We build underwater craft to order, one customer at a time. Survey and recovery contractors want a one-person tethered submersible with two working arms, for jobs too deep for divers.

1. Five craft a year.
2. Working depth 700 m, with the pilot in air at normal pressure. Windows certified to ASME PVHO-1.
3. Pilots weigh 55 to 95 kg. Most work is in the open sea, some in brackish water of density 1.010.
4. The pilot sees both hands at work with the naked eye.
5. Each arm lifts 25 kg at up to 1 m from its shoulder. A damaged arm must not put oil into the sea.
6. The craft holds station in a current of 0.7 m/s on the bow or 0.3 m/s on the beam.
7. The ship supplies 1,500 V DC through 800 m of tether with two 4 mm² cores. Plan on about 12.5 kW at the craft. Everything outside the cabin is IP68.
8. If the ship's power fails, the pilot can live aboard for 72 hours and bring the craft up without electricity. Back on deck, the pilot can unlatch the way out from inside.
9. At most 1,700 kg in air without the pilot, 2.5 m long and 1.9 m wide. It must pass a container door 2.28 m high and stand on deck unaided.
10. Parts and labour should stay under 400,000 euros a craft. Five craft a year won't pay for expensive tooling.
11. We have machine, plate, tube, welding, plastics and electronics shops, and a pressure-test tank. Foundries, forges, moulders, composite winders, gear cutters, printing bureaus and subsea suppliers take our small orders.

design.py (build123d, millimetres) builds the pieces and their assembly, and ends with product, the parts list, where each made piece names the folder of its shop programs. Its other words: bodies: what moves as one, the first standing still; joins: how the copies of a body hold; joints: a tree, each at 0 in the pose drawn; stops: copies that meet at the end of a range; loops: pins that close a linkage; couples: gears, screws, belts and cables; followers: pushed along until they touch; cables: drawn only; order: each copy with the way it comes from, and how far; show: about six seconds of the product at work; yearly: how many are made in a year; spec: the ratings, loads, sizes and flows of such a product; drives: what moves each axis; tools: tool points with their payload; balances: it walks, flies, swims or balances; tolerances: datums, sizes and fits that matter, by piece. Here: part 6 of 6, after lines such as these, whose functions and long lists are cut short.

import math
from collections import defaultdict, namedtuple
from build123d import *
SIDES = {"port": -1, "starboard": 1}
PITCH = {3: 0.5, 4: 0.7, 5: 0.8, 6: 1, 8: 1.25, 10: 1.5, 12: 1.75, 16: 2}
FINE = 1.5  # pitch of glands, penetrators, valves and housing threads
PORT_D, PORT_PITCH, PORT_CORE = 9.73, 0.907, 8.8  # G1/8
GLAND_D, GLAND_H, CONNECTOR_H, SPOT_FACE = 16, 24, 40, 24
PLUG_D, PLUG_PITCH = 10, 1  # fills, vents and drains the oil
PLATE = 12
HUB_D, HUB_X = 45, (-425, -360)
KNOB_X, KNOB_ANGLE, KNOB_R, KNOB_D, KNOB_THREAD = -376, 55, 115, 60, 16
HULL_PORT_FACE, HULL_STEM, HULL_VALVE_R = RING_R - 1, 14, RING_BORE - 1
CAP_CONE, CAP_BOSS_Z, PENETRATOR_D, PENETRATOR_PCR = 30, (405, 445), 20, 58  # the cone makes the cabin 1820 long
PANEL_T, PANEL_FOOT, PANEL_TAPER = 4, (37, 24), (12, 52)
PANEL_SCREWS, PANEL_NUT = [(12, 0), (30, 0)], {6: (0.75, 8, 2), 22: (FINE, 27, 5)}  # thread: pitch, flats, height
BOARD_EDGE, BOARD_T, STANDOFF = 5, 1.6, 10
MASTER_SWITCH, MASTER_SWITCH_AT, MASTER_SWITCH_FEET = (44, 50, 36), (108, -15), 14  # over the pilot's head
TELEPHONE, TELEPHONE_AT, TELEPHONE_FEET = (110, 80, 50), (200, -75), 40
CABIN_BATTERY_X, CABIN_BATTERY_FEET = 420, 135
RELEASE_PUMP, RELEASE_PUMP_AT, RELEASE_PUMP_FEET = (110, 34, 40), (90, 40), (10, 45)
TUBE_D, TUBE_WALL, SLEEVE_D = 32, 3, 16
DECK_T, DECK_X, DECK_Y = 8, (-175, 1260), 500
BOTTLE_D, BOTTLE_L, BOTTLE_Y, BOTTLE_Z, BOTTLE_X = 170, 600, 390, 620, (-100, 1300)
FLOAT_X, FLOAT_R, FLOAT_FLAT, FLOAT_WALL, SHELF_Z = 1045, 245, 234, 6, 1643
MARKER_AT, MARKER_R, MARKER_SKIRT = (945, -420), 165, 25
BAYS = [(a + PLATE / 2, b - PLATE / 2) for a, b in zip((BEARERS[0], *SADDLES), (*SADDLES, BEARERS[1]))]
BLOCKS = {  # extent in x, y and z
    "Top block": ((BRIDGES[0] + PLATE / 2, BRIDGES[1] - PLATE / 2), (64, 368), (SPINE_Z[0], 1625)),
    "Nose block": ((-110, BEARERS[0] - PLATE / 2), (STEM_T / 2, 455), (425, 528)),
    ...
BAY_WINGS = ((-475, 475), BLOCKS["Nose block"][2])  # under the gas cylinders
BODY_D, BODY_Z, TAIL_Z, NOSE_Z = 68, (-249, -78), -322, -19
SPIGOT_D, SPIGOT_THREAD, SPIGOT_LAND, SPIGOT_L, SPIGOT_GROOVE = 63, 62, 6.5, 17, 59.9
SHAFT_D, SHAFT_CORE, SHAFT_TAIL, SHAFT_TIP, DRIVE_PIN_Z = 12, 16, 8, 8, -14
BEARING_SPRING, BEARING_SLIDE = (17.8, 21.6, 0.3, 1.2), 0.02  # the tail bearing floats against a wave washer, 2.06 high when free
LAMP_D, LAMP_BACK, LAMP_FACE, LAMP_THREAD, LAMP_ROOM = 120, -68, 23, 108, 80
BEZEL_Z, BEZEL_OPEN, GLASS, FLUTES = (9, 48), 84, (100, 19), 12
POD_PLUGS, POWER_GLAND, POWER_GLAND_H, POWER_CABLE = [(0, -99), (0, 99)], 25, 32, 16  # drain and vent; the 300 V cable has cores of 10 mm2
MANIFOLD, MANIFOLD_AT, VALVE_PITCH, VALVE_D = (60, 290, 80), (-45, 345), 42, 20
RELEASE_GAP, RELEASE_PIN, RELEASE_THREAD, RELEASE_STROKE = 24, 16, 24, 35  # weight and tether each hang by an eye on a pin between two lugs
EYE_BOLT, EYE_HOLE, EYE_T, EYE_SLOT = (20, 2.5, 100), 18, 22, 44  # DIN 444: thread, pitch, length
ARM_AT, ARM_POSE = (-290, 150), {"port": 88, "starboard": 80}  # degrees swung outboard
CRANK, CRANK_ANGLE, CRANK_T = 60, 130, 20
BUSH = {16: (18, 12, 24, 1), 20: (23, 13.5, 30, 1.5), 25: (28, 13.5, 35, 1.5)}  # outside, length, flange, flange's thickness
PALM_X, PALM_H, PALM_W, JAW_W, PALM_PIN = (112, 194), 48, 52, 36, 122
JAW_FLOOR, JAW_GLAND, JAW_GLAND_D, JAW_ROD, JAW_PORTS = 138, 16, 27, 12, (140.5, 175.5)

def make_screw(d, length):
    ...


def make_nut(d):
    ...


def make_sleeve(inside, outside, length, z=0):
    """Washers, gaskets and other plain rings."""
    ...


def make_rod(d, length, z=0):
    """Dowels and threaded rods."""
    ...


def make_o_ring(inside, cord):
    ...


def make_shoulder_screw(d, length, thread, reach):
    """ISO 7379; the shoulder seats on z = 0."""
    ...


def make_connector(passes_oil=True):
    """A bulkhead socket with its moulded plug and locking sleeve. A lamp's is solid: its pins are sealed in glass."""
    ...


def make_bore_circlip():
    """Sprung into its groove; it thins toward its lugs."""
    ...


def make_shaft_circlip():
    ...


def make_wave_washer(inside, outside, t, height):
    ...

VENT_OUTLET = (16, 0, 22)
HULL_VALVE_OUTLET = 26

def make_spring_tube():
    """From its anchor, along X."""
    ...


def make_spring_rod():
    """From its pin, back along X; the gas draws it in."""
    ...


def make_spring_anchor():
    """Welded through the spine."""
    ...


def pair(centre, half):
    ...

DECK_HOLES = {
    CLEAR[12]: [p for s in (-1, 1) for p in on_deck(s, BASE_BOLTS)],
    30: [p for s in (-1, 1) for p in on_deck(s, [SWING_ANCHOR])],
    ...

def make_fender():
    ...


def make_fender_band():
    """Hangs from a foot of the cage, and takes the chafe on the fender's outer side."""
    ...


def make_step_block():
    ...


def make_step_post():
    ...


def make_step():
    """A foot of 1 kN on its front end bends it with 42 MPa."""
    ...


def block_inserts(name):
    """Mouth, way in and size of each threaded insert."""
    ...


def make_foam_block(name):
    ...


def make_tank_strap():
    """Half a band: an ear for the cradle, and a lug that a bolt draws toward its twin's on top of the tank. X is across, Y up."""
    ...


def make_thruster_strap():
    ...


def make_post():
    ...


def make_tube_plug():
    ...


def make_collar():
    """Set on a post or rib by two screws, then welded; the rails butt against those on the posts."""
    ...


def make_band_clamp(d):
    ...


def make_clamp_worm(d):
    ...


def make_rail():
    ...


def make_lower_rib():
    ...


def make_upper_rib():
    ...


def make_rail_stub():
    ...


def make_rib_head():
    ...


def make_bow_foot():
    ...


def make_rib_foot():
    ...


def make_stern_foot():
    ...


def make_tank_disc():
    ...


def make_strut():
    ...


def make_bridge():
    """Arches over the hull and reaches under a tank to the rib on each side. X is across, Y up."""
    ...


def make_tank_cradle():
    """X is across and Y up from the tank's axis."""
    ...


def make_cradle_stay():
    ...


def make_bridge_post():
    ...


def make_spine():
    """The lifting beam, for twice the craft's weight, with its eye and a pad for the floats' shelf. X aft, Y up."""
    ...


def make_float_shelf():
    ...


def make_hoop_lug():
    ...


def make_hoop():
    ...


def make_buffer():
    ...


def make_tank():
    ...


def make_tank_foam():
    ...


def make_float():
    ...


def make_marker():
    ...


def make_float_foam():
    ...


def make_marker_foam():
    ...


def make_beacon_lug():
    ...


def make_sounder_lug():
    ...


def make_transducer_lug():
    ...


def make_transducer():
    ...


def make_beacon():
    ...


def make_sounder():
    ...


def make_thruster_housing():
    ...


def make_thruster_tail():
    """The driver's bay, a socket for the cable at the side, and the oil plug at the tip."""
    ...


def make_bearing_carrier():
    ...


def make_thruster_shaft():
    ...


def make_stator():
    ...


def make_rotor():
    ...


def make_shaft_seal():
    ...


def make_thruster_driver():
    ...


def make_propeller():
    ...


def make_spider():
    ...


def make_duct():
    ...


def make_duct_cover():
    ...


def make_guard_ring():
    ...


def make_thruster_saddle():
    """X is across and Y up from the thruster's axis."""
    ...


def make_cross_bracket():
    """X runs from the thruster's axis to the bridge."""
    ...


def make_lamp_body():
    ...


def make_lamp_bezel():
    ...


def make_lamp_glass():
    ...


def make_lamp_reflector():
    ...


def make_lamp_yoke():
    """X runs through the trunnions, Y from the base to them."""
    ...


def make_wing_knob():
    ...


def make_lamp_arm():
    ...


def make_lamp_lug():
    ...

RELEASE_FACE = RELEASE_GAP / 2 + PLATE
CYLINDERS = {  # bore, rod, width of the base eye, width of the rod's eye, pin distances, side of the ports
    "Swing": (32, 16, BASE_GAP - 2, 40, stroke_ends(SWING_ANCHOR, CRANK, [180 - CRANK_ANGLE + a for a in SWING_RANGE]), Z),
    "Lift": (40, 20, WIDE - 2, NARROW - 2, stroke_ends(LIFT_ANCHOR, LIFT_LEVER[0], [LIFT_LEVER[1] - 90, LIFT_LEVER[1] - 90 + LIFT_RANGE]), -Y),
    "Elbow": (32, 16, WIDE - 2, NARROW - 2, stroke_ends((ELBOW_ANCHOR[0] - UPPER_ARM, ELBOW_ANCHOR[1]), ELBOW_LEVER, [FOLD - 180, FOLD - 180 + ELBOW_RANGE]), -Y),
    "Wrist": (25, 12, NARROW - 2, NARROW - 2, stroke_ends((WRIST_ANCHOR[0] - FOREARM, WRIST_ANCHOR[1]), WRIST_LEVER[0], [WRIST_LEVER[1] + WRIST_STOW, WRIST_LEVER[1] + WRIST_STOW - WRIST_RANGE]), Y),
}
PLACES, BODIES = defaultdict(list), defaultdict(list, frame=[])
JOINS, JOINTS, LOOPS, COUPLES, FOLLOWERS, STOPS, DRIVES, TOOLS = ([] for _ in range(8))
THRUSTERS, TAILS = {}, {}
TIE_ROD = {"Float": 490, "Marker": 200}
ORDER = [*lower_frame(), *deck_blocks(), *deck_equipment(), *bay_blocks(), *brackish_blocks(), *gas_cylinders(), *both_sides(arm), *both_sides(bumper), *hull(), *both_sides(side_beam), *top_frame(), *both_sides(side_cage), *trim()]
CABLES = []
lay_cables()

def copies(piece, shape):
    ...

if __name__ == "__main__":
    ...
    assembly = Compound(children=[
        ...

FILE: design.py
        *copies("Thruster housing", make_thruster_housing()),  # Thruster housing
        *copies("Thruster tail", make_thruster_tail()),  # Thruster tail
        *copies("Connector", make_connector()),  # Connector
        *copies("Screw M4x8", make_screw(4, 8)),  # Screw M4x8
        *copies("Bearing carrier", make_bearing_carrier()),  # Bearing carrier
        *copies("Stator", make_stator()),  # Stator
        *copies("Thruster driver", make_thruster_driver()),  # Thruster driver
        *copies("Spider", make_spider()),  # Spider
        *copies("Thruster shaft", make_thruster_shaft()),  # Thruster shaft
        *copies("Rotor", make_rotor()),  # Rotor
        *copies("Propeller", make_propeller()),  # Propeller
        *copies("Shaft seal", make_shaft_seal()),  # Shaft seal
        *copies("Thrust bearing outer", make_sleeve(19, 32, 16)),  # Thrust bearing outer
        *copies("Thrust bearing inner", make_sleeve(SHAFT_D, 18.9, 16)),  # Thrust bearing inner
        *copies("Tail bearing outer", make_sleeve(12.6, 22, 7)),  # Tail bearing outer
        *copies("Tail bearing inner", make_sleeve(SHAFT_TAIL, 12.5, 7)),  # Tail bearing inner
        *copies("Bearing spring", make_wave_washer(*BEARING_SPRING)),  # Bearing spring
        *copies("Bore circlip", make_bore_circlip()),  # Bore circlip
        *copies("Shaft circlip", make_shaft_circlip()),  # Shaft circlip
        *copies("Drive pin", make_rod(4, 24)),  # Drive pin
        *copies("Housing seal", make_o_ring(SPIGOT_GROOVE - 0.4, 2)),  # Housing seal
        *copies("Screw M5x25", make_screw(5, 25)),  # Screw M5x25
        *copies("Duct", make_duct()),  # Duct
        *copies("Duct cover", make_duct_cover()),  # Duct cover
        *copies("Cover screw", make_screw(4, 12)),  # Cover screw
        *copies("Screw M4x22", make_screw(4, 22)),  # Screw M4x22
        *copies("Thruster saddle", make_thruster_saddle()),  # Thruster saddle
        *copies("Screw M6x25", make_screw(6, 25)),  # Screw M6x25
        *copies("Thruster strap", make_thruster_strap()),  # Thruster strap
        *copies("Guard ring", make_guard_ring()),  # Guard ring
        *copies("Screw M4x14", make_screw(4, 14)),  # Screw M4x14
        *copies("Strut", make_strut()),  # Strut
        *copies("Fender", make_fender()),  # Fender
        *copies("Fender band", make_fender_band()),  # Fender band
        *copies("Step block", make_step_block()),  # Step block
        *copies("Step post", make_step_post()),  # Step post
        *copies("Step", make_step()),  # Step
        *copies("Screw M12x50", make_screw(12, 50)),  # Screw M12x50
        *copies("Screw M10x130", make_screw(10, 130)),  # Screw M10x130
        *copies("Screw M10x140", make_screw(10, 140)),  # Screw M10x140
        *copies("Bridge", make_bridge()),  # Bridge
        *copies("Spine", make_spine()),  # Spine
        *copies("Float shelf", make_float_shelf()),  # Float shelf
        *copies("Hoop lug", make_hoop_lug()),  # Hoop lug
        *copies("Spring anchor", make_spring_anchor()),  # Spring anchor
        *copies("Spring tube", make_spring_tube()),  # Spring tube
        *copies("Spring rod", make_spring_rod()),  # Spring rod
        *copies("Transducer lug", make_transducer_lug()),  # Transducer lug
        *copies("Transducer", make_transducer()),  # Transducer
        *copies("Bridge post", make_bridge_post()),  # Bridge post
        *copies("Cross bracket", make_cross_bracket()),  # Cross bracket
        *copies("Top block", make_foam_block("Top block")),  # Top block
        *copies("Hoop", make_hoop()),  # Hoop
        *copies("Buffer", make_buffer()),  # Buffer
        *copies("Tank", make_tank()),  # Tank
        *copies("Cradle stay", make_cradle_stay()),  # Cradle stay
        *copies("Tank cradle", make_tank_cradle()),  # Tank cradle
        *copies("Tank foam", make_tank_foam()),  # Tank foam
        *copies("Tank strap", make_tank_strap()),  # Tank strap
        *copies("Nut M6", make_nut(6)),  # Nut M6
        *copies("Hoop screw", make_shoulder_screw(12, 12, 10, 16)),  # Hoop screw
        *copies("Float rod", make_rod(12, TIE_ROD["Float"], -TIE_ROD["Float"])),  # Float rod
        *copies("Float", make_float()),  # Float
        *copies("Float foam", make_float_foam()),  # Float foam
        *copies("Float washer", make_sleeve(13, 37, 3)),  # Float washer
        *copies("Marker rod", make_rod(12, TIE_ROD["Marker"], -TIE_ROD["Marker"])),  # Marker rod
        *copies("Marker", make_marker()),  # Marker
        *copies("Marker foam", make_marker_foam()),  # Marker foam
        *copies("Bow foot", make_bow_foot()),  # Bow foot
        *copies("Rib foot", make_rib_foot()),  # Rib foot
        *copies("Stern foot", make_stern_foot()),  # Stern foot
        *copies("Post", make_post()),  # Post
        *copies("Collar", make_collar()),  # Collar
        *copies("Screw M6x8", make_screw(6, 8)),  # Screw M6x8
        *copies("Band clamp", make_band_clamp(TUBE_D)),  # Band clamp
        *copies("Clamp worm", make_clamp_worm(TUBE_D)),  # Clamp worm
        *copies("Tank disc", make_tank_disc()),  # Tank disc
        *copies("Tube plug", make_tube_plug()),  # Tube plug
        *copies("Rail", make_rail()),  # Rail
        *copies("Lamp arm", make_lamp_arm()),  # Lamp arm
        *copies("Lamp lug", make_lamp_lug()),  # Lamp lug
        *copies("Lower rib", make_lower_rib()),  # Lower rib
        *copies("Upper rib", make_upper_rib()),  # Upper rib
        *copies("Rail stub", make_rail_stub()),  # Rail stub
        *copies("Rib head", make_rib_head()),  # Rib head
        *copies("Beacon lug", make_beacon_lug()),  # Beacon lug
        *copies("Screw M10x20", make_screw(10, 20)),  # Screw M10x20
        *copies("Beacon", make_beacon()),  # Beacon
        *copies("Lamp body", make_lamp_body()),  # Lamp body
        *copies("Lamp reflector", make_lamp_reflector()),  # Lamp reflector
        *copies("Lamp seal", make_o_ring(88, 3)),  # Lamp seal
        *copies("Lamp glass", make_lamp_glass()),  # Lamp glass
        *copies("Lamp bezel", make_lamp_bezel()),  # Lamp bezel
        *copies("Lamp socket", make_connector(passes_oil=False)),  # Lamp socket
        *copies("Lamp yoke", make_lamp_yoke()),  # Lamp yoke
        *copies("Screw M10x16", make_screw(10, 16)),  # Screw M10x16
        *copies("Wing knob", make_wing_knob()),  # Wing knob
        *copies("Sounder lug", make_sounder_lug()),  # Sounder lug
        *copies("Sounder", make_sounder()),  # Sounder
    ])

STEEL, ALLOY = "stainless steel 316", "aluminium 6061-T6"
BLACK, PALE, YELLOW, CREAM, BRIGHT, ANODISED = "black paint", "#c3d0dc paint", "#f8c800", "#e6e2cc plastic", "stainless steel", "black anodised"

MADE = {  # material and finish: pieces
    (STEEL, BLACK): ["Fore loop", "Aft loop", "Upright", "Frame sleeve", "Frame pillar", "Cross beam", "Deck", "Tether lug", "Release lug", "Bearer", "Saddle", "Stem plate", "Post", "Collar", "Rail", "Lower rib", "Upper rib",
                     "Rail stub", "Rib head", "Bow foot", "Rib foot", "Stern foot", "Fender band", "Tank disc", "Lamp arm", "Lamp lug", "Beacon lug", "Sounder lug", "Bridge", "Bridge post", "Spine", "Float shelf", "Hoop lug", "Spring anchor", "Catch lug",
                     "Transducer lug", "Cross bracket", "Tank strap", "Shoulder cheek", "Upper arm plate", "Forearm plate", "Wrist cheek", "Roll block", "Roll cylinder", "Palm"],
    (STEEL, BRIGHT): ["Retainer", "Guard bar", "Nose hub", "Hinge arm", "Hinge foot", "Hatch quadrant", "Hatch catch", "Hinge pin", "Latch hook", "Latch spindle", "Latch lever", "Bottle strap", "Bottle comb", "Thruster strap", "Thruster shaft", "Bumper rod", "Manifold",
                      "Short pin", "Long pin", "Anchor pin", "Elbow pin", "Lift pin", "Swing pin", "Base sleeve", "Pinion", "Jaw rod", "Jaw link"],
    (STEEL, f"{YELLOW} paint"): ["Lamp yoke"],
    (ALLOY, ANODISED): ["Thruster housing", "Thruster nose", "Thruster tail", "Bearing carrier", "Spider", "Thruster saddle", "Pod tube", "Pod cap",
                        "Tank cradle", "Cradle stay", "Base plate", "Shoulder hub", "Crosshead", "Finger"],
    (ALLOY, "#6d7074 anodised"): ["Bow ring", "Stern ring", "Hatch ring", "Hinge block", "Floor bearer", "Roof bearer", "Stern frame", "Step block", "Step post"],
    (ALLOY, PALE): ["Side beam", "Strut", "Pump rail", "Hanger", "Bow bracket", "Canted bracket", "Upper bracket", "Lower bracket"],
    (ALLOY, "#d8d6c4 paint"): ["Step"],
    (ALLOY, f"{YELLOW} paint"): ["Hoop", "Lamp body", "Lamp bezel"],
    ("aluminium A356", "#5d5b33 paint"): ["Stern cap"],
    ("aluminium 5052-H32", "aluminium"): ["Couch tray", "Roof tray", "Control panel", "Pod chassis"],
    ("phosphor bronze", "bronze"): ["Rack", "Roll bearing", "Jaw gland", "Catch roller"],
    ("mild steel S235", BLACK): ["Drop weight", "Trim weight"],
    ("HDPE", f"{YELLOW} plastic"): ["Tank", "Marker"],
    ("HDPE", "#77787c plastic"): ["Float"],
    ("HDPE", CREAM): ["Fender", "Bumper plate"],
    ("HDPE", "#3c3c40 plastic"): ["Runner"],
    ("acetal (POM)", CREAM): ["Bumper post", "Slide pad"],
    ("acetal (POM)", "#3a3846 plastic"): ["Duct cover"],
    ("acetal (POM)", "#6b4038 plastic"): ["Nose cone"],
    ("PA12", "#3a3846 plastic"): ["Duct", "Guard ring"],
    ("PA12", "#e8637f plastic"): ["Propeller"],
    ("rubber CR", "black rubber"): ["Dome gasket"],
    ("FR4", "green"): ["Command board", "Valve board"],
}


def thread(male, d, start, end, pitch=None):
    return {"male": male, "d": d, "pitch": pitch or PITCH.get(d, FINE), "from": [0, 0, start] if isinstance(start, (int, float)) else start, "to": [0, 0, end] if isinstance(end, (int, float)) else end}


def unit(name, material, finish, grams, *threads, **more):
    return {"bought": name, "material": material, "finish": finish, "grams": grams, **({"threads": list(threads)} if threads else {}), **more}


def standard(name):
    return {"bought": name, "material": STEEL, "finish": BRIGHT}


def o_ring(size):
    return {"bought": f"ORING {size}", "material": "rubber NBR", "finish": "black rubber"}


def foam(litres):
    return unit("pouring resin with hollow glass micro- and macrospheres, for 700 m, 0.38 kg/l", "epoxy resin", "#e0d8b8 plastic", 380 * litres)


def foam_block(name, finish):
    size = [b - a for a, b in BLOCKS[name]]
    inserts = [thread(False, d, list(mouth_), list(mouth_ + way * 2.5 * d)) for mouth_, way, d in block_inserts(name)]
    sold_as = "syntactic buoyancy block for 700 m, 0.38 kg/l, {:g} x {:g} x {:g}, coated".format(*size) + ", with bonded inserts" * bool(inserts)
    volume = math.prod(size)
    if BLOCKS[name][0] in BAYS:
        span, height = (b - a for a, b in BAY_WINGS)
        sold_as, volume = f"{sold_as}, with wings to {span}", volume + size[0] * (span - size[1]) * height
    return unit(sold_as, "epoxy resin with glass microspheres", finish, round(0.38 * volume / 1000, -2), *inserts)


PANEL_THREAD = thread(True, 22, -1, -14)
HULL_THREADS = [thread(True, GLAND_D, 0, -13, FINE), thread(True, HULL_STEM, HULL_VALVE_R - HULL_PORT_FACE, HULL_VALVE_R - HULL_PORT_FACE - 12)]
GAS_SPRING = "stainless traction gas spring 10/28, stroke 110, 1600 N, sealed for 100 bar"
PIN_PULLER = "subsea hydraulic pin puller, pin 16, stroke 35, spring return, M24x1.5, 350 bar"
SCREW_PUMP = "hydraulic screw pump with reversible ratchet lever 140 and friction brake, 12 cm3, 350 bar"
VENT_VALVE = "equalising valve M16x1.5 with a through spindle, a knob outside and a hand wheel inside, outlet M14x1.5, 100 bar"
HOSE_CLAMP = "worm-drive hose clamp 25 to 40, band 12 x 0.7"
POD_CLAMP = "worm-drive hose clamp 240 to 260, band 12 x 0.7"
BUSH_POLYMER = "filled PPS with solid lubricant"  # an underwater grade, which doesn't swell
THRUST_BEARING = "double-row angular-contact ball bearing 3201, 12 x 32 x 16"
BOUGHT = {
    "Hull tube": unit("filament-wound glass-epoxy pressure tube 650 x 30 x 980, ends machined", "glass-fibre epoxy", "#6b6836 plastic", 114000),
    "Dome": unit("cast acrylic hemispherical window 660 x 50 with flange, certified to PVHO-1", "acrylic", "clear", 38500),
    "Hatch seal": unit("O-ring 596 x 5.33, NBR 50 Shore A", "rubber NBR", "black rubber", 50),  # stretched 0.4 % into its dovetail, and soft: it shuts with 3 kN, and a latch lever takes about 100 N
    "Main seal": o_ring("596x5.33"), "Dome seal": o_ring("652x5.33"), "Housing seal": o_ring("59.5x2"), "Lamp seal": o_ring("88x3"), "Pod seal": o_ring("213.5x3"), "Piston seal": o_ring("21.5x2"), "Rod seal": o_ring("11.5x2"), "Spindle seal": o_ring("12.5x2"),
    "Penetrator": unit("hull penetrator M20x1.5 with face seal, potted and water-blocked on 8 mm cable, 100 bar", STEEL, BRIGHT, 210, thread(True, PENETRATOR_D, 0, -40)),
    "Tube penetrator": unit("bulkhead union M20x1.5 for 6 mm tube, with face seal and excess-flow valve, 400 bar", STEEL, BRIGHT, 170, thread(True, PENETRATOR_D, 0, -40)),
    "Gas penetrator": unit("hull penetrator M16x1.5 for 6 mm tube, with face seal and excess-flow valve", STEEL, BRIGHT, 160, *HULL_THREADS),
    "Relief valve": unit("cabin relief valve M16x1.5, opens outward at 30 mbar, tight against 100 bar", STEEL, BRIGHT, 190, *HULL_THREADS),
    "Vent valve": unit(VENT_VALVE, STEEL, BRIGHT, 150, *HULL_THREADS),
    "Vent head": unit(VENT_VALVE, STEEL, BRIGHT, 220, thread(False, HULL_STEM, 0, 14), thread(True, HULL_STEM, list(VENT_OUTLET), [VENT_OUTLET[0] + 12, *VENT_OUTLET[1:]])),
    "Hull valve": unit("angle stop valve M14x1.5 to G1/8, cleaned for oxygen, 200 bar", STEEL, BRIGHT, 190, thread(False, HULL_STEM, 0, 14), thread(True, PORT_D, [14, 0, HULL_VALVE_OUTLET], [22, 0, HULL_VALVE_OUTLET], PORT_PITCH)),
    "Depth sensor": unit("pressure transmitter 100 bar, M20x1.5, 24 V, 4 to 20 mA", STEEL, BRIGHT, 170, thread(True, PENETRATOR_D, 0, -40)),
    "Connector": unit("subsea bulkhead socket M16x1.5 with its connector for 8 mm oil-filled cable, 600 V 15 A", "stainless steel and neoprene", "black rubber", 60, thread(True, GLAND_D, 0, -11, FINE)),
    "Lamp socket": unit("pressure-blocked subsea bulkhead socket M16x1.5, 200 bar on its open face, with its connector moulded on solid 8 mm cable, 5 A", "stainless steel and neoprene", "black rubber", 75, thread(True, GLAND_D, 0, -11, FINE)),
    "Power gland": unit("subsea gland M25x1.5 for 16 mm cable", STEEL, BRIGHT, 110, thread(True, POWER_GLAND, 0, -12)),
    "Blank plug": unit("screw plug M25x1.5 with seal", STEEL, BRIGHT, 80, thread(True, POWER_GLAND, 0, -12)),
    "Oil plug": unit("filler and vent screw M10x1 with seal", "PA6", "#e8637f plastic", 3, thread(True, PLUG_D, 0, -8, PLUG_PITCH)),
    "Flow regulator": unit("adjustable meter-out flow regulator G1/8 for 6 mm hose, pressure-compensated, 0.2 to 3 l/min, 315 bar", STEEL, BRIGHT, 32, thread(True, PORT_D, 0, -6, PORT_PITCH)),
    "Cable gland": unit("subsea gland M16x1.5 for 8 mm cable or oil-filled cable", STEEL, BRIGHT, 45, thread(True, GLAND_D, 0, -11, FINE)),
    "Feed fitting": unit("banjo fitting M16x1.5 for 10 mm hose, 200 bar", STEEL, BRIGHT, 85, thread(True, GLAND_D, 0, -11, FINE)),
    "Gallery plug": unit("screw plug M16x1.5 with seal", STEEL, BRIGHT, 30, thread(True, GLAND_D, 0, -11, FINE)),
    "Shim": unit("shim ring DIN 988, 16 x 22 x 1.2", STEEL, BRIGHT, 1.7),
    "Latch spacer": unit("round spacer 16.2 x 24 x 28", STEEL, BRIGHT, 55),
    "Hose fitting": unit("hose fitting G1/8 for 6 mm hose, 200 bar", STEEL, BRIGHT, 14, thread(True, PORT_D, 0, -6, PORT_PITCH)),
    "Knob": unit("ball knob 60, M16", "bakelite", "black plastic", 150, thread(False, KNOB_THREAD, 2 - KNOB_D / 2, 24 - KNOB_D / 2)),
    "Nose stud": standard("ROD M10x40"), "Knob stalk": standard("ROD M16x100"), "Block rod": standard("ROD M12x1240"), "Brackish rod": standard("ROD M12x275"), "Float rod": standard("ROD M12x490"), "Marker rod": standard("ROD M12x200"), "Trim stud": standard("ROD M10x70"),
    "Drive pin": standard("ISO2338 4x24"), "Finger pin": standard("ISO2338 10x50"), "Palm pin": standard("ISO2338 6x50"), "Lever pin": standard("ISO2338 6x30"),
    "Shoulder dowel": standard("ISO2338 10x70"), "Wrist dowel": standard("ISO2338 8x24"), "Catch pin": standard("ISO2338 12x30"),
    "Wave washer": unit("wave spring washer 17 x 24 x 0.25, for 17 mm shaft, 30 N", "stainless spring steel", BRIGHT, 0.4, flexible=True),
    "Spring tube": unit(GAS_SPRING, STEEL, BRIGHT, 620), "Spring rod": unit(GAS_SPRING, STEEL, "chrome", 270),
    "Band clamp": unit(HOSE_CLAMP, STEEL, BRIGHT, 9, flexible=True), "Clamp worm": unit(HOSE_CLAMP, STEEL, BRIGHT, 13),
    "Pod band": unit(POD_CLAMP, STEEL, BRIGHT, 55, flexible=True), "Pod band worm": unit(POD_CLAMP, STEEL, BRIGHT, 13),
    "Float washer": unit("large washer ISO 7093 M12", STEEL, BRIGHT, 22),
    "Cover screw": unit("thread-forming screw for plastics 4 x 12, socket head", STEEL, BRIGHT, 1.6, thread(True, 4, 0, -12, -1.8)),
    "Pivot screw": unit("shoulder screw 10 x 10, M8, ISO 7379", STEEL, BRIGHT, 21, thread(True, 8, 0, -13)),
    "Hoop screw": unit("shoulder screw 12 x 12, M10, ISO 7379", STEEL, BRIGHT, 36, thread(True, 10, 0, -16)),
    "Clevis screw": unit("shoulder screw 16 x 40, M12, ISO 7379", STEEL, BRIGHT, 120, thread(True, 12, 0, -18)),
    **{f"Bush {d}": unit(f"flanged plain bush {d} x {size[0]} x {size[1]}, plastic", BUSH_POLYMER, "dark grey plastic", d / 6) for d, size in BUSH.items()},
    "Crank bush": unit(f"plain sleeve bush 16 x {BUSH[16][0]} x {CRANK_T}, plastic", BUSH_POLYMER, "dark grey plastic", 1.8),
    "Standoff": unit("hexagon standoff M3 x 10, male and female", "brass", "brass", 2, thread(True, 3, 0, -5), thread(False, 3, STANDOFF, STANDOFF - 7)),
    "Tube plug": unit("domed, barbed tube plug for 32 x 3", "LDPE", "black plastic", 8),
    "Buffer": unit("rubber buffer sleeve 70 x 60, bore 25", "rubber NR", "#a8401c rubber", 210),
    "Saddle liner": unit("rubber strip 12 x 3", "rubber EPDM", "black rubber", 35),
    "Tank foam": foam(110), "Float foam": foam(57), "Marker foam": foam(9.5),
    **{name: foam_block(name, f"{YELLOW} paint" if name == "Top block" else BLACK) for name in BLOCKS},
    "Stator": unit("stator of a frameless brushless motor 58 x 100, 300 V 1 kW, 5.4 N m in oil, Hall sensors", "laminated silicon steel and copper", "copper", 1250),
    "Rotor": unit("magnet rotor 38 x 100, bore 16, for that motor", "steel ring with neodymium magnets", "nickel", 700),
    "Thruster driver": unit("potted brushless motor driver 300 V 6 A with isolated RS485, trips on heat and overcurrent", "epoxy", "green", 90),
    "Thrust bearing outer": unit(THRUST_BEARING, "bearing steel", "steel", 42), "Thrust bearing inner": unit(THRUST_BEARING, "bearing steel", "steel", 16),
    "Tail bearing outer": {"bought": "BEARING 608"}, "Tail bearing inner": {"bought": "BEARING 608"},
    "Bearing spring": unit("wave spring washer for bearing 608, 21.6 x 17.8 x 0.3, 30 N", "spring steel", "bright steel", 0.3, flexible=True),
    "Bore circlip": unit("bore circlip DIN 472 32 x 1.2, groove 33.7 x 1.3", "spring steel", "blackened spring steel", 2.3, flexible=True),
    "Shaft circlip": unit("shaft circlip DIN 471 12 x 1, groove 11.5 x 1.1", "spring steel", "blackened spring steel", 0.5, flexible=True),
    "Shaft seal": unit("rotary shaft seal 12 x 22 x 7, type A, nbr", "rubber", "black rubber", 4.1),
    "Lamp glass": unit("toughened borosilicate window 100 x 19", "glass", "clear", 335),
    "Lamp reflector": unit("LED reflector lamp 24 V 24 W", "aluminium", "chrome", 160),
    "Wing knob": unit("cross knob screw M8 x 16", "PA6 on stainless steel", "black plastic", 23, thread(True, 8, 0, -16)),
    "Beacon": unit("strobe and radio beacon, 1000 m, own cells, M12 stud", "aluminium", "white paint", 1100, thread(True, 12, 0, -PLATE)),
    "Sounder": unit("echo sounder 24 V 3 W, 1000 m, M12 stud", STEEL, BRIGHT, 1400, thread(True, 12, 0, -PLATE)),
    "Camera": unit("subsea video camera 24 V 4 W, 1000 m", "aluminium", "white paint", 950),
    "Gas cylinder": unit("gas cylinder 10 l 200 bar, neck M25x2", "alloy steel", "white paint", 15500, thread(False, 25, BOTTLE_L, BOTTLE_L - 28, 2)),
    "Cylinder valve": unit("cylinder valve M25x2, 200 bar, with first-stage regulator", "brass", "#8d939b paint", 550, thread(True, 25, 0, -22, 2)),
    "Pump": unit("seawater piston pump 100 bar 7 l/min with oil-filled motor and driver 300 V 1.5 kW, inlet filter and relief valve", "duplex stainless steel", BLACK, 18000),
    **{name: unit(f"seawater cartridge valve 4/3, {extra}, M20x1.5, two coils 24 V 0.5 A", STEEL, BLACK, 620, thread(True, VALVE_D, 0, -9))
       for name, extra in (("Valve", "shut in the middle, port reliefs 120 bar"), ("Hand valve", "shut in the middle, reducing to 55 bar, port reliefs 65 bar"),
                           ("Jaw valve", "sprung to a middle with both ports open to the sea, inlet check, reducing to 55 bar, port reliefs 65 bar"))},
    "Emergency battery": unit("pressure-compensated lead-gel battery 24 V 35 Ah with fuse", "lead cells in polyurethane", "#e2502a plastic", 21000),
    "Main converter": unit("subsea isolating DC converter 1500 V to 300 V, 14 kW and 21 kW at peak, with a fused auxiliary outlet and an insulation monitor on its output, in its own oil-filled case", "aluminium", ANODISED, 15000),
    "Compensator": unit("spring-loaded oil compensator 6 l, 0.5 bar", "aluminium and acetal", "#3b3b42 plastic", 11000),
    **{name: unit(PIN_PULLER, STEEL, BRIGHT, 520, thread(True, RELEASE_THREAD, RELEASE_GAP / 2, RELEASE_FACE)) for name in ("Weight release", "Tether release")},
    "Release pin": unit(PIN_PULLER, "duplex stainless steel", "chrome", 160),
    "Release pump": unit(SCREW_PUMP, "aluminium", "aluminium", 420, *(thread(False, 4, [x, 0, 0], [x, 0, -11]) for x in RELEASE_PUMP_FEET)), "Release lever": unit(SCREW_PUMP, STEEL, "yellow paint", 300),
    "Eye bolt": unit("eye bolt DIN 444 B M20 x 100", STEEL, BRIGHT, 360, thread(True, EYE_BOLT[0], [0, -46, 0], [0, -EYE_BOLT[2], 0], EYE_BOLT[1])),
    "Tether termination": unit("armoured tether termination with eye, pull-apart connector 2000 V 20 A and a weak link of 8 kN", STEEL, BLACK, 3400),
    "Tether toggle": unit("rigging toggle, eye and fork crossed, for 16 mm pins", STEEL, BRIGHT, 380),
    "Anode": unit("zinc anode with M8 stud", "zinc", "zinc", 200, thread(True, 8, 0, -DECK_T)),
    "Anode plate": unit("zinc plate anode 50 x 44 x 5, four holes", "zinc", "zinc", 75),
    "Transducer": unit("transducer of a through-water telephone, 1000 m, M12 stud", "polyurethane on aluminium", "black rubber", 2000, thread(True, 12, 0, -PLATE)),
    "Telephone": unit("through-water telephone and intercom with headset, 24 V 1 W listening", "aluminium", "grey paint", 550, *(thread(False, 5, [*p, 0], [*p, 12]) for p in pair((0, 0), TELEPHONE_FEET))),
    "Leak probe": unit("potted water probe with two electrodes, for use in oil", "epoxy", "black plastic", 4),
    "Fuse rail": unit("terminal rail 600 V DC 100 A with 12 self-resetting electronic fuses, for use in oil", "PA6", "grey plastic", 320),
    "Converter": unit("pressure-tolerant isolating DC converter 300 V to 24 V, 600 W, set to 27.4 V to float the batteries", "aluminium", "aluminium", 650),
    "Contactor": unit("pressure-tolerant DC contactor 450 V 100 A, economised coil 24 V 0.07 A", "PA6", "black plastic", 430),
    "Cabin battery": unit("sealed lead-gel battery 24 V 3.4 Ah with fuse", "steel case", "grey paint", 2600, *(thread(False, 4, [*p, 0], [*p, -12]) for p in pair((0, 0), CABIN_BATTERY_FEET))),
    "Scrubber": unit("soda-lime scrubber, 7 l, with fan 24 V 2 W on a plug, two hanger studs and a lug", "aluminium", "#dfe4ea paint", 7500),
    "Clinch nut": standard("CLINCH M6"), "Thumb screw": unit("knurled thumb screw DIN 464 M6 x 12", STEEL, BRIGHT, 28, thread(True, 6, 0, -12)),
    "Master switch": unit("enclosed rotary isolator, 3 poles, 48 V DC 10 A", "PA6", "red plastic", 120, *(thread(False, 5, [*p, 0], [*p, 12]) for p in pair((0, 0), MASTER_SWITCH_FEET))),
    "Oxygen set": unit("oxygen flow regulator G1/8 with gauge and breathing mask outlet", "brass", "chrome", 450, thread(False, PORT_D, 0, 10, PORT_PITCH)),
    "Intake filter": unit("sintered filter cap G1/8", "sintered bronze", "bronze", 14, thread(False, PORT_D, 0, 10, PORT_PITCH)),
    "Couch pad": unit("fire-retardant foam cushion 930 x 240 x 40", "foam", "#55606e fabric", 730),
    "Joystick": unit("Hall joystick, 3 axes, 5 V, 22 mm panel hole", "PA6", "black plastic", 120, PANEL_THREAD),
    **{name: unit(f"toggle switch, {action}, 6 mm bush", "PA6 and brass", "chrome", 6, thread(True, 6, -PANEL_T, 6, PANEL_NUT[6][0]))
       for name, action in (("Rate switch", "sprung to the middle"), ("Service switch", "on and off, sealed, 28 V 3 A"))},
    "Stop button": unit("short-bodied latching mushroom switch, 22 mm panel hole, 2 NC", "PA6", "red plastic", 60, PANEL_THREAD),
    "Depth gauge": unit("digital display of depth, heading, cabin pressure, oxygen and leaks, 22 mm panel hole", "PA6", "black plastic", 90, PANEL_THREAD),
    **{name: unit(f"panel nut M{d}x{PANEL_NUT[d][0]}", "brass", "nickel", grams, thread(False, d, 0, PANEL_NUT[d][2], PANEL_NUT[d][0])) for name, d, grams in (("Panel nut", 22, 10), ("Switch nut", 6, 0.5))},
    **{f"Screw M{name[7:]}": standard(f"ISO4762 {name[6:]}") for name in PLACES if name.startswith("Screw M")},
    **{name: standard(f"ISO10511 {name[4:]}") for name in PLACES if name.startswith("Nut M")},
}
for name, grams in {"Swing": (1150, 560), "Lift": (1700, 900), "Elbow": (1300, 550), "Wrist": (720, 290)}.items():
    size, (closed, opened) = CYLINDERS[name][:2], CYLINDERS[name][4]
    sold_as = f"seawater hydraulic cylinder {size[0]}/{size[1]} x {round(opened - closed + 2)}, stainless, 250 bar, polymer-bushed eyes for 16 mm pins"
    BOUGHT |= {f"{name} barrel": unit(sold_as, STEEL, BLACK, grams[0]), f"{name} rod": unit(sold_as, STEEL, "chrome", grams[1])}

SCREWED = {  # threads between made pieces, and those that take threaded rods
    "Float shelf": [thread(False, 12, [*p, 0], [*p, PLATE]) for p in ((FLOAT_X, 0), MARKER_AT)],
    "Deck": [thread(False, 10, [*p, 0], [*p, DECK_T]) for p in DECK_HOLES[10]],
    "Nose hub": [thread(False, 10, HUB_X[1] - HUB_X[0], HUB_X[1] - HUB_X[0] - 22), thread(False, KNOB_THREAD, [HUB_D / 2, 0, HUB_X[1] - KNOB_X], [HUB_D / 2 - 18, 0, HUB_X[1] - KNOB_X])],
    "Nose cone": [thread(False, 10, 0, 22)],
    "Thruster housing": [thread(False, SPIGOT_THREAD, BODY_Z[1] - SPIGOT_LAND, BODY_Z[1] - SPIGOT_L - 1)],
    "Thruster nose": [thread(True, SPIGOT_THREAD, BODY_Z[1] - SPIGOT_LAND - 2.65, BODY_Z[1] - SPIGOT_L)],
    "Lamp body": [thread(True, LAMP_THREAD, BEZEL_Z[0] + 2.65, LAMP_FACE)],
    "Lamp bezel": [thread(False, LAMP_THREAD, BEZEL_Z[0], LAMP_FACE + 1)],
    "Jaw gland": [thread(True, JAW_GLAND_D, PALM_X[1] - 9, PALM_X[1] - 2.5)],
    "Palm": [thread(False, JAW_GLAND_D, [PALM_X[1], 0, 0], [PALM_X[1] - 9, 0, 0])],
}
PIECES = {name: {"folder": name.lower().replace(" ", "_"), "material": material, "finish": finish, **({"threads": SCREWED[name]} if name in SCREWED else {})} for (material, finish), names in MADE.items() for name in names}


def both_arms(**axes):
    return {f"{side} {axis.replace('_', ' ')}": value for side in SIDES for axis, value in axes.items()}


def move(seconds, spin, **axes):
    swings = {f"{side} swing": axes["swing"] - pose for side, pose in ARM_POSE.items()} if "swing" in axes else {}
    return {"move": both_arms(**axes) | swings | {f"{name} propeller": spin for name in THRUSTERS}, "seconds": seconds}


product = {
    "name": "Mantis one-person submersible",
    "yearly": 5,
    "pieces": PIECES | BOUGHT,
    "bodies": dict(BODIES),
    "joins": JOINS,
    "joints": JOINTS,
    "stops": STOPS,
    "loops": LOOPS,
    "couples": COUPLES,
    "followers": FOLLOWERS,
    "drives": DRIVES,
    "tools": TOOLS,
    "tolerances": {"together": [["Wrist cheek", "Roll block"]]},  # each cheek is screwed to its block and marked, and the dowel holes are reamed through both
    "balances": True,  # it swims
    # 1500 V DC, 9 A, or 15 A without the control software's limit, from an isolating supply with fuses, a stop button and an insulation monitor on deck; frame, rings and housings are bonded to the tether's armour.
    #   800 m of tether with 2 x 4 mm2 (7 ohm) lose 4 %, and 7 % at 15 A. Termination, a cable of the same cores, main converter.
    # 300 V DC, 42 A, to which the control software holds the whole draw, or 67 A without that limit: main converter, a cable of 2 x 10 mm2, contactor and fuse rail in the starboard pod, a link of the same size, fuse rail in the port pod.
    #   This side floats, out of sight of the monitor on deck: the converter's own monitor shuts it off at a first fault to the frame or the sea.
    #   Each thruster has a 10 A fuse, which is reset over the bus, and its own cable, with the RS485 bus, to the connector and driver in its tail (3.5 A, 6 A peak);
    #   two leads go on to the stator's phases and Hall sensors. The pump's driver (5 A) hangs on the port rail.
    # 24 V DC, 22 A: the converter in the port pod has its own cable from the main converter's auxiliary outlet, ahead of the contactor, so the tether starts the craft with flat batteries.
    #   It feeds the port rail, and by the second link cable the starboard rail. Each valve board (10 A fuse) switches twelve coils by one harness and two lamps by their solid cables,
    #   and reads its pod's leak probe. Camera and sounder hang on the rails. No battery feeds these rails.
    # Cabin, 24 V: the cabin cable, the emergency battery by its own cable and penetrator, and the cabin battery each pass one pole of the master switch and a diode to the command board,
    #   which keeps both batteries full. The cabin cable's supply and bus have a fuse and a clamp there, and its coil line a blocking diode, so a flooded pod can't harm the board.
    #   Each scrubber has a fuse and a switch; telephone, instruments and coil line have a fuse. Lamp and pump switches, joysticks and rate switches are read and sent down the bus;
    #   display and depth sensor plug into the board. Fans, telephone and instruments take 0.25 A: 18 of the 35 Ah in 72 hours.
    # The stop button breaks the contactor's coil line in the cabin cable: thrusters and pump stop, and the shut valves lock the arms.
    # A jaw grips only while its valve board holds the coil on. If tether or bus is dead, or the master switch is off, the jaw goes slack and lets go.
    # Release oil: each ratchet lever at the head of the couch draws one pin in twenty turns of its pump, so no knock can do it. The weight leaves 0.9 kN of lift.
    # Seawater, 100 bar: pump, port manifold, starboard manifold, two hoses a cylinder, each with its flow regulator.
    #   As a load is lowered, a rod side stands at up to 240 bar against its regulator, so these hoses are for 315 bar.
    # Oil, 0.5 bar over the sea: compensator, a blue hose to each pod, and on inside each thruster's cable to its motor. Pods and motors are filled and bled at their
    #   plugs, so only the oil's own shrinkage passes along the cables. The pods pass their heat to the sea by it.
    # Oxygen: the two cylinders of a side feed one hull valve and flow regulator beside the pilot's head. The relief valve lets a surplus out, and the vent valve evens
    #   the pressure before the hatch is unlatched; each has a hull valve behind it.
    "cables": CABLES,
    "order": ORDER,
    "show": [move(1.4, 150, swing=12), move(1.6, 330, lift=58, elbow=95, pitch=37, jaw=25), move(0.7, 400, jaw=3), move(1.2, 540, roll_rack=26, lift=45), move(1.4, 720, lift=20, elbow=40, pitch=10, roll_rack=0)],
    "spec": {"grams": 1400000, "volts": 1500, "watts": 12500, "ip": 68},
}
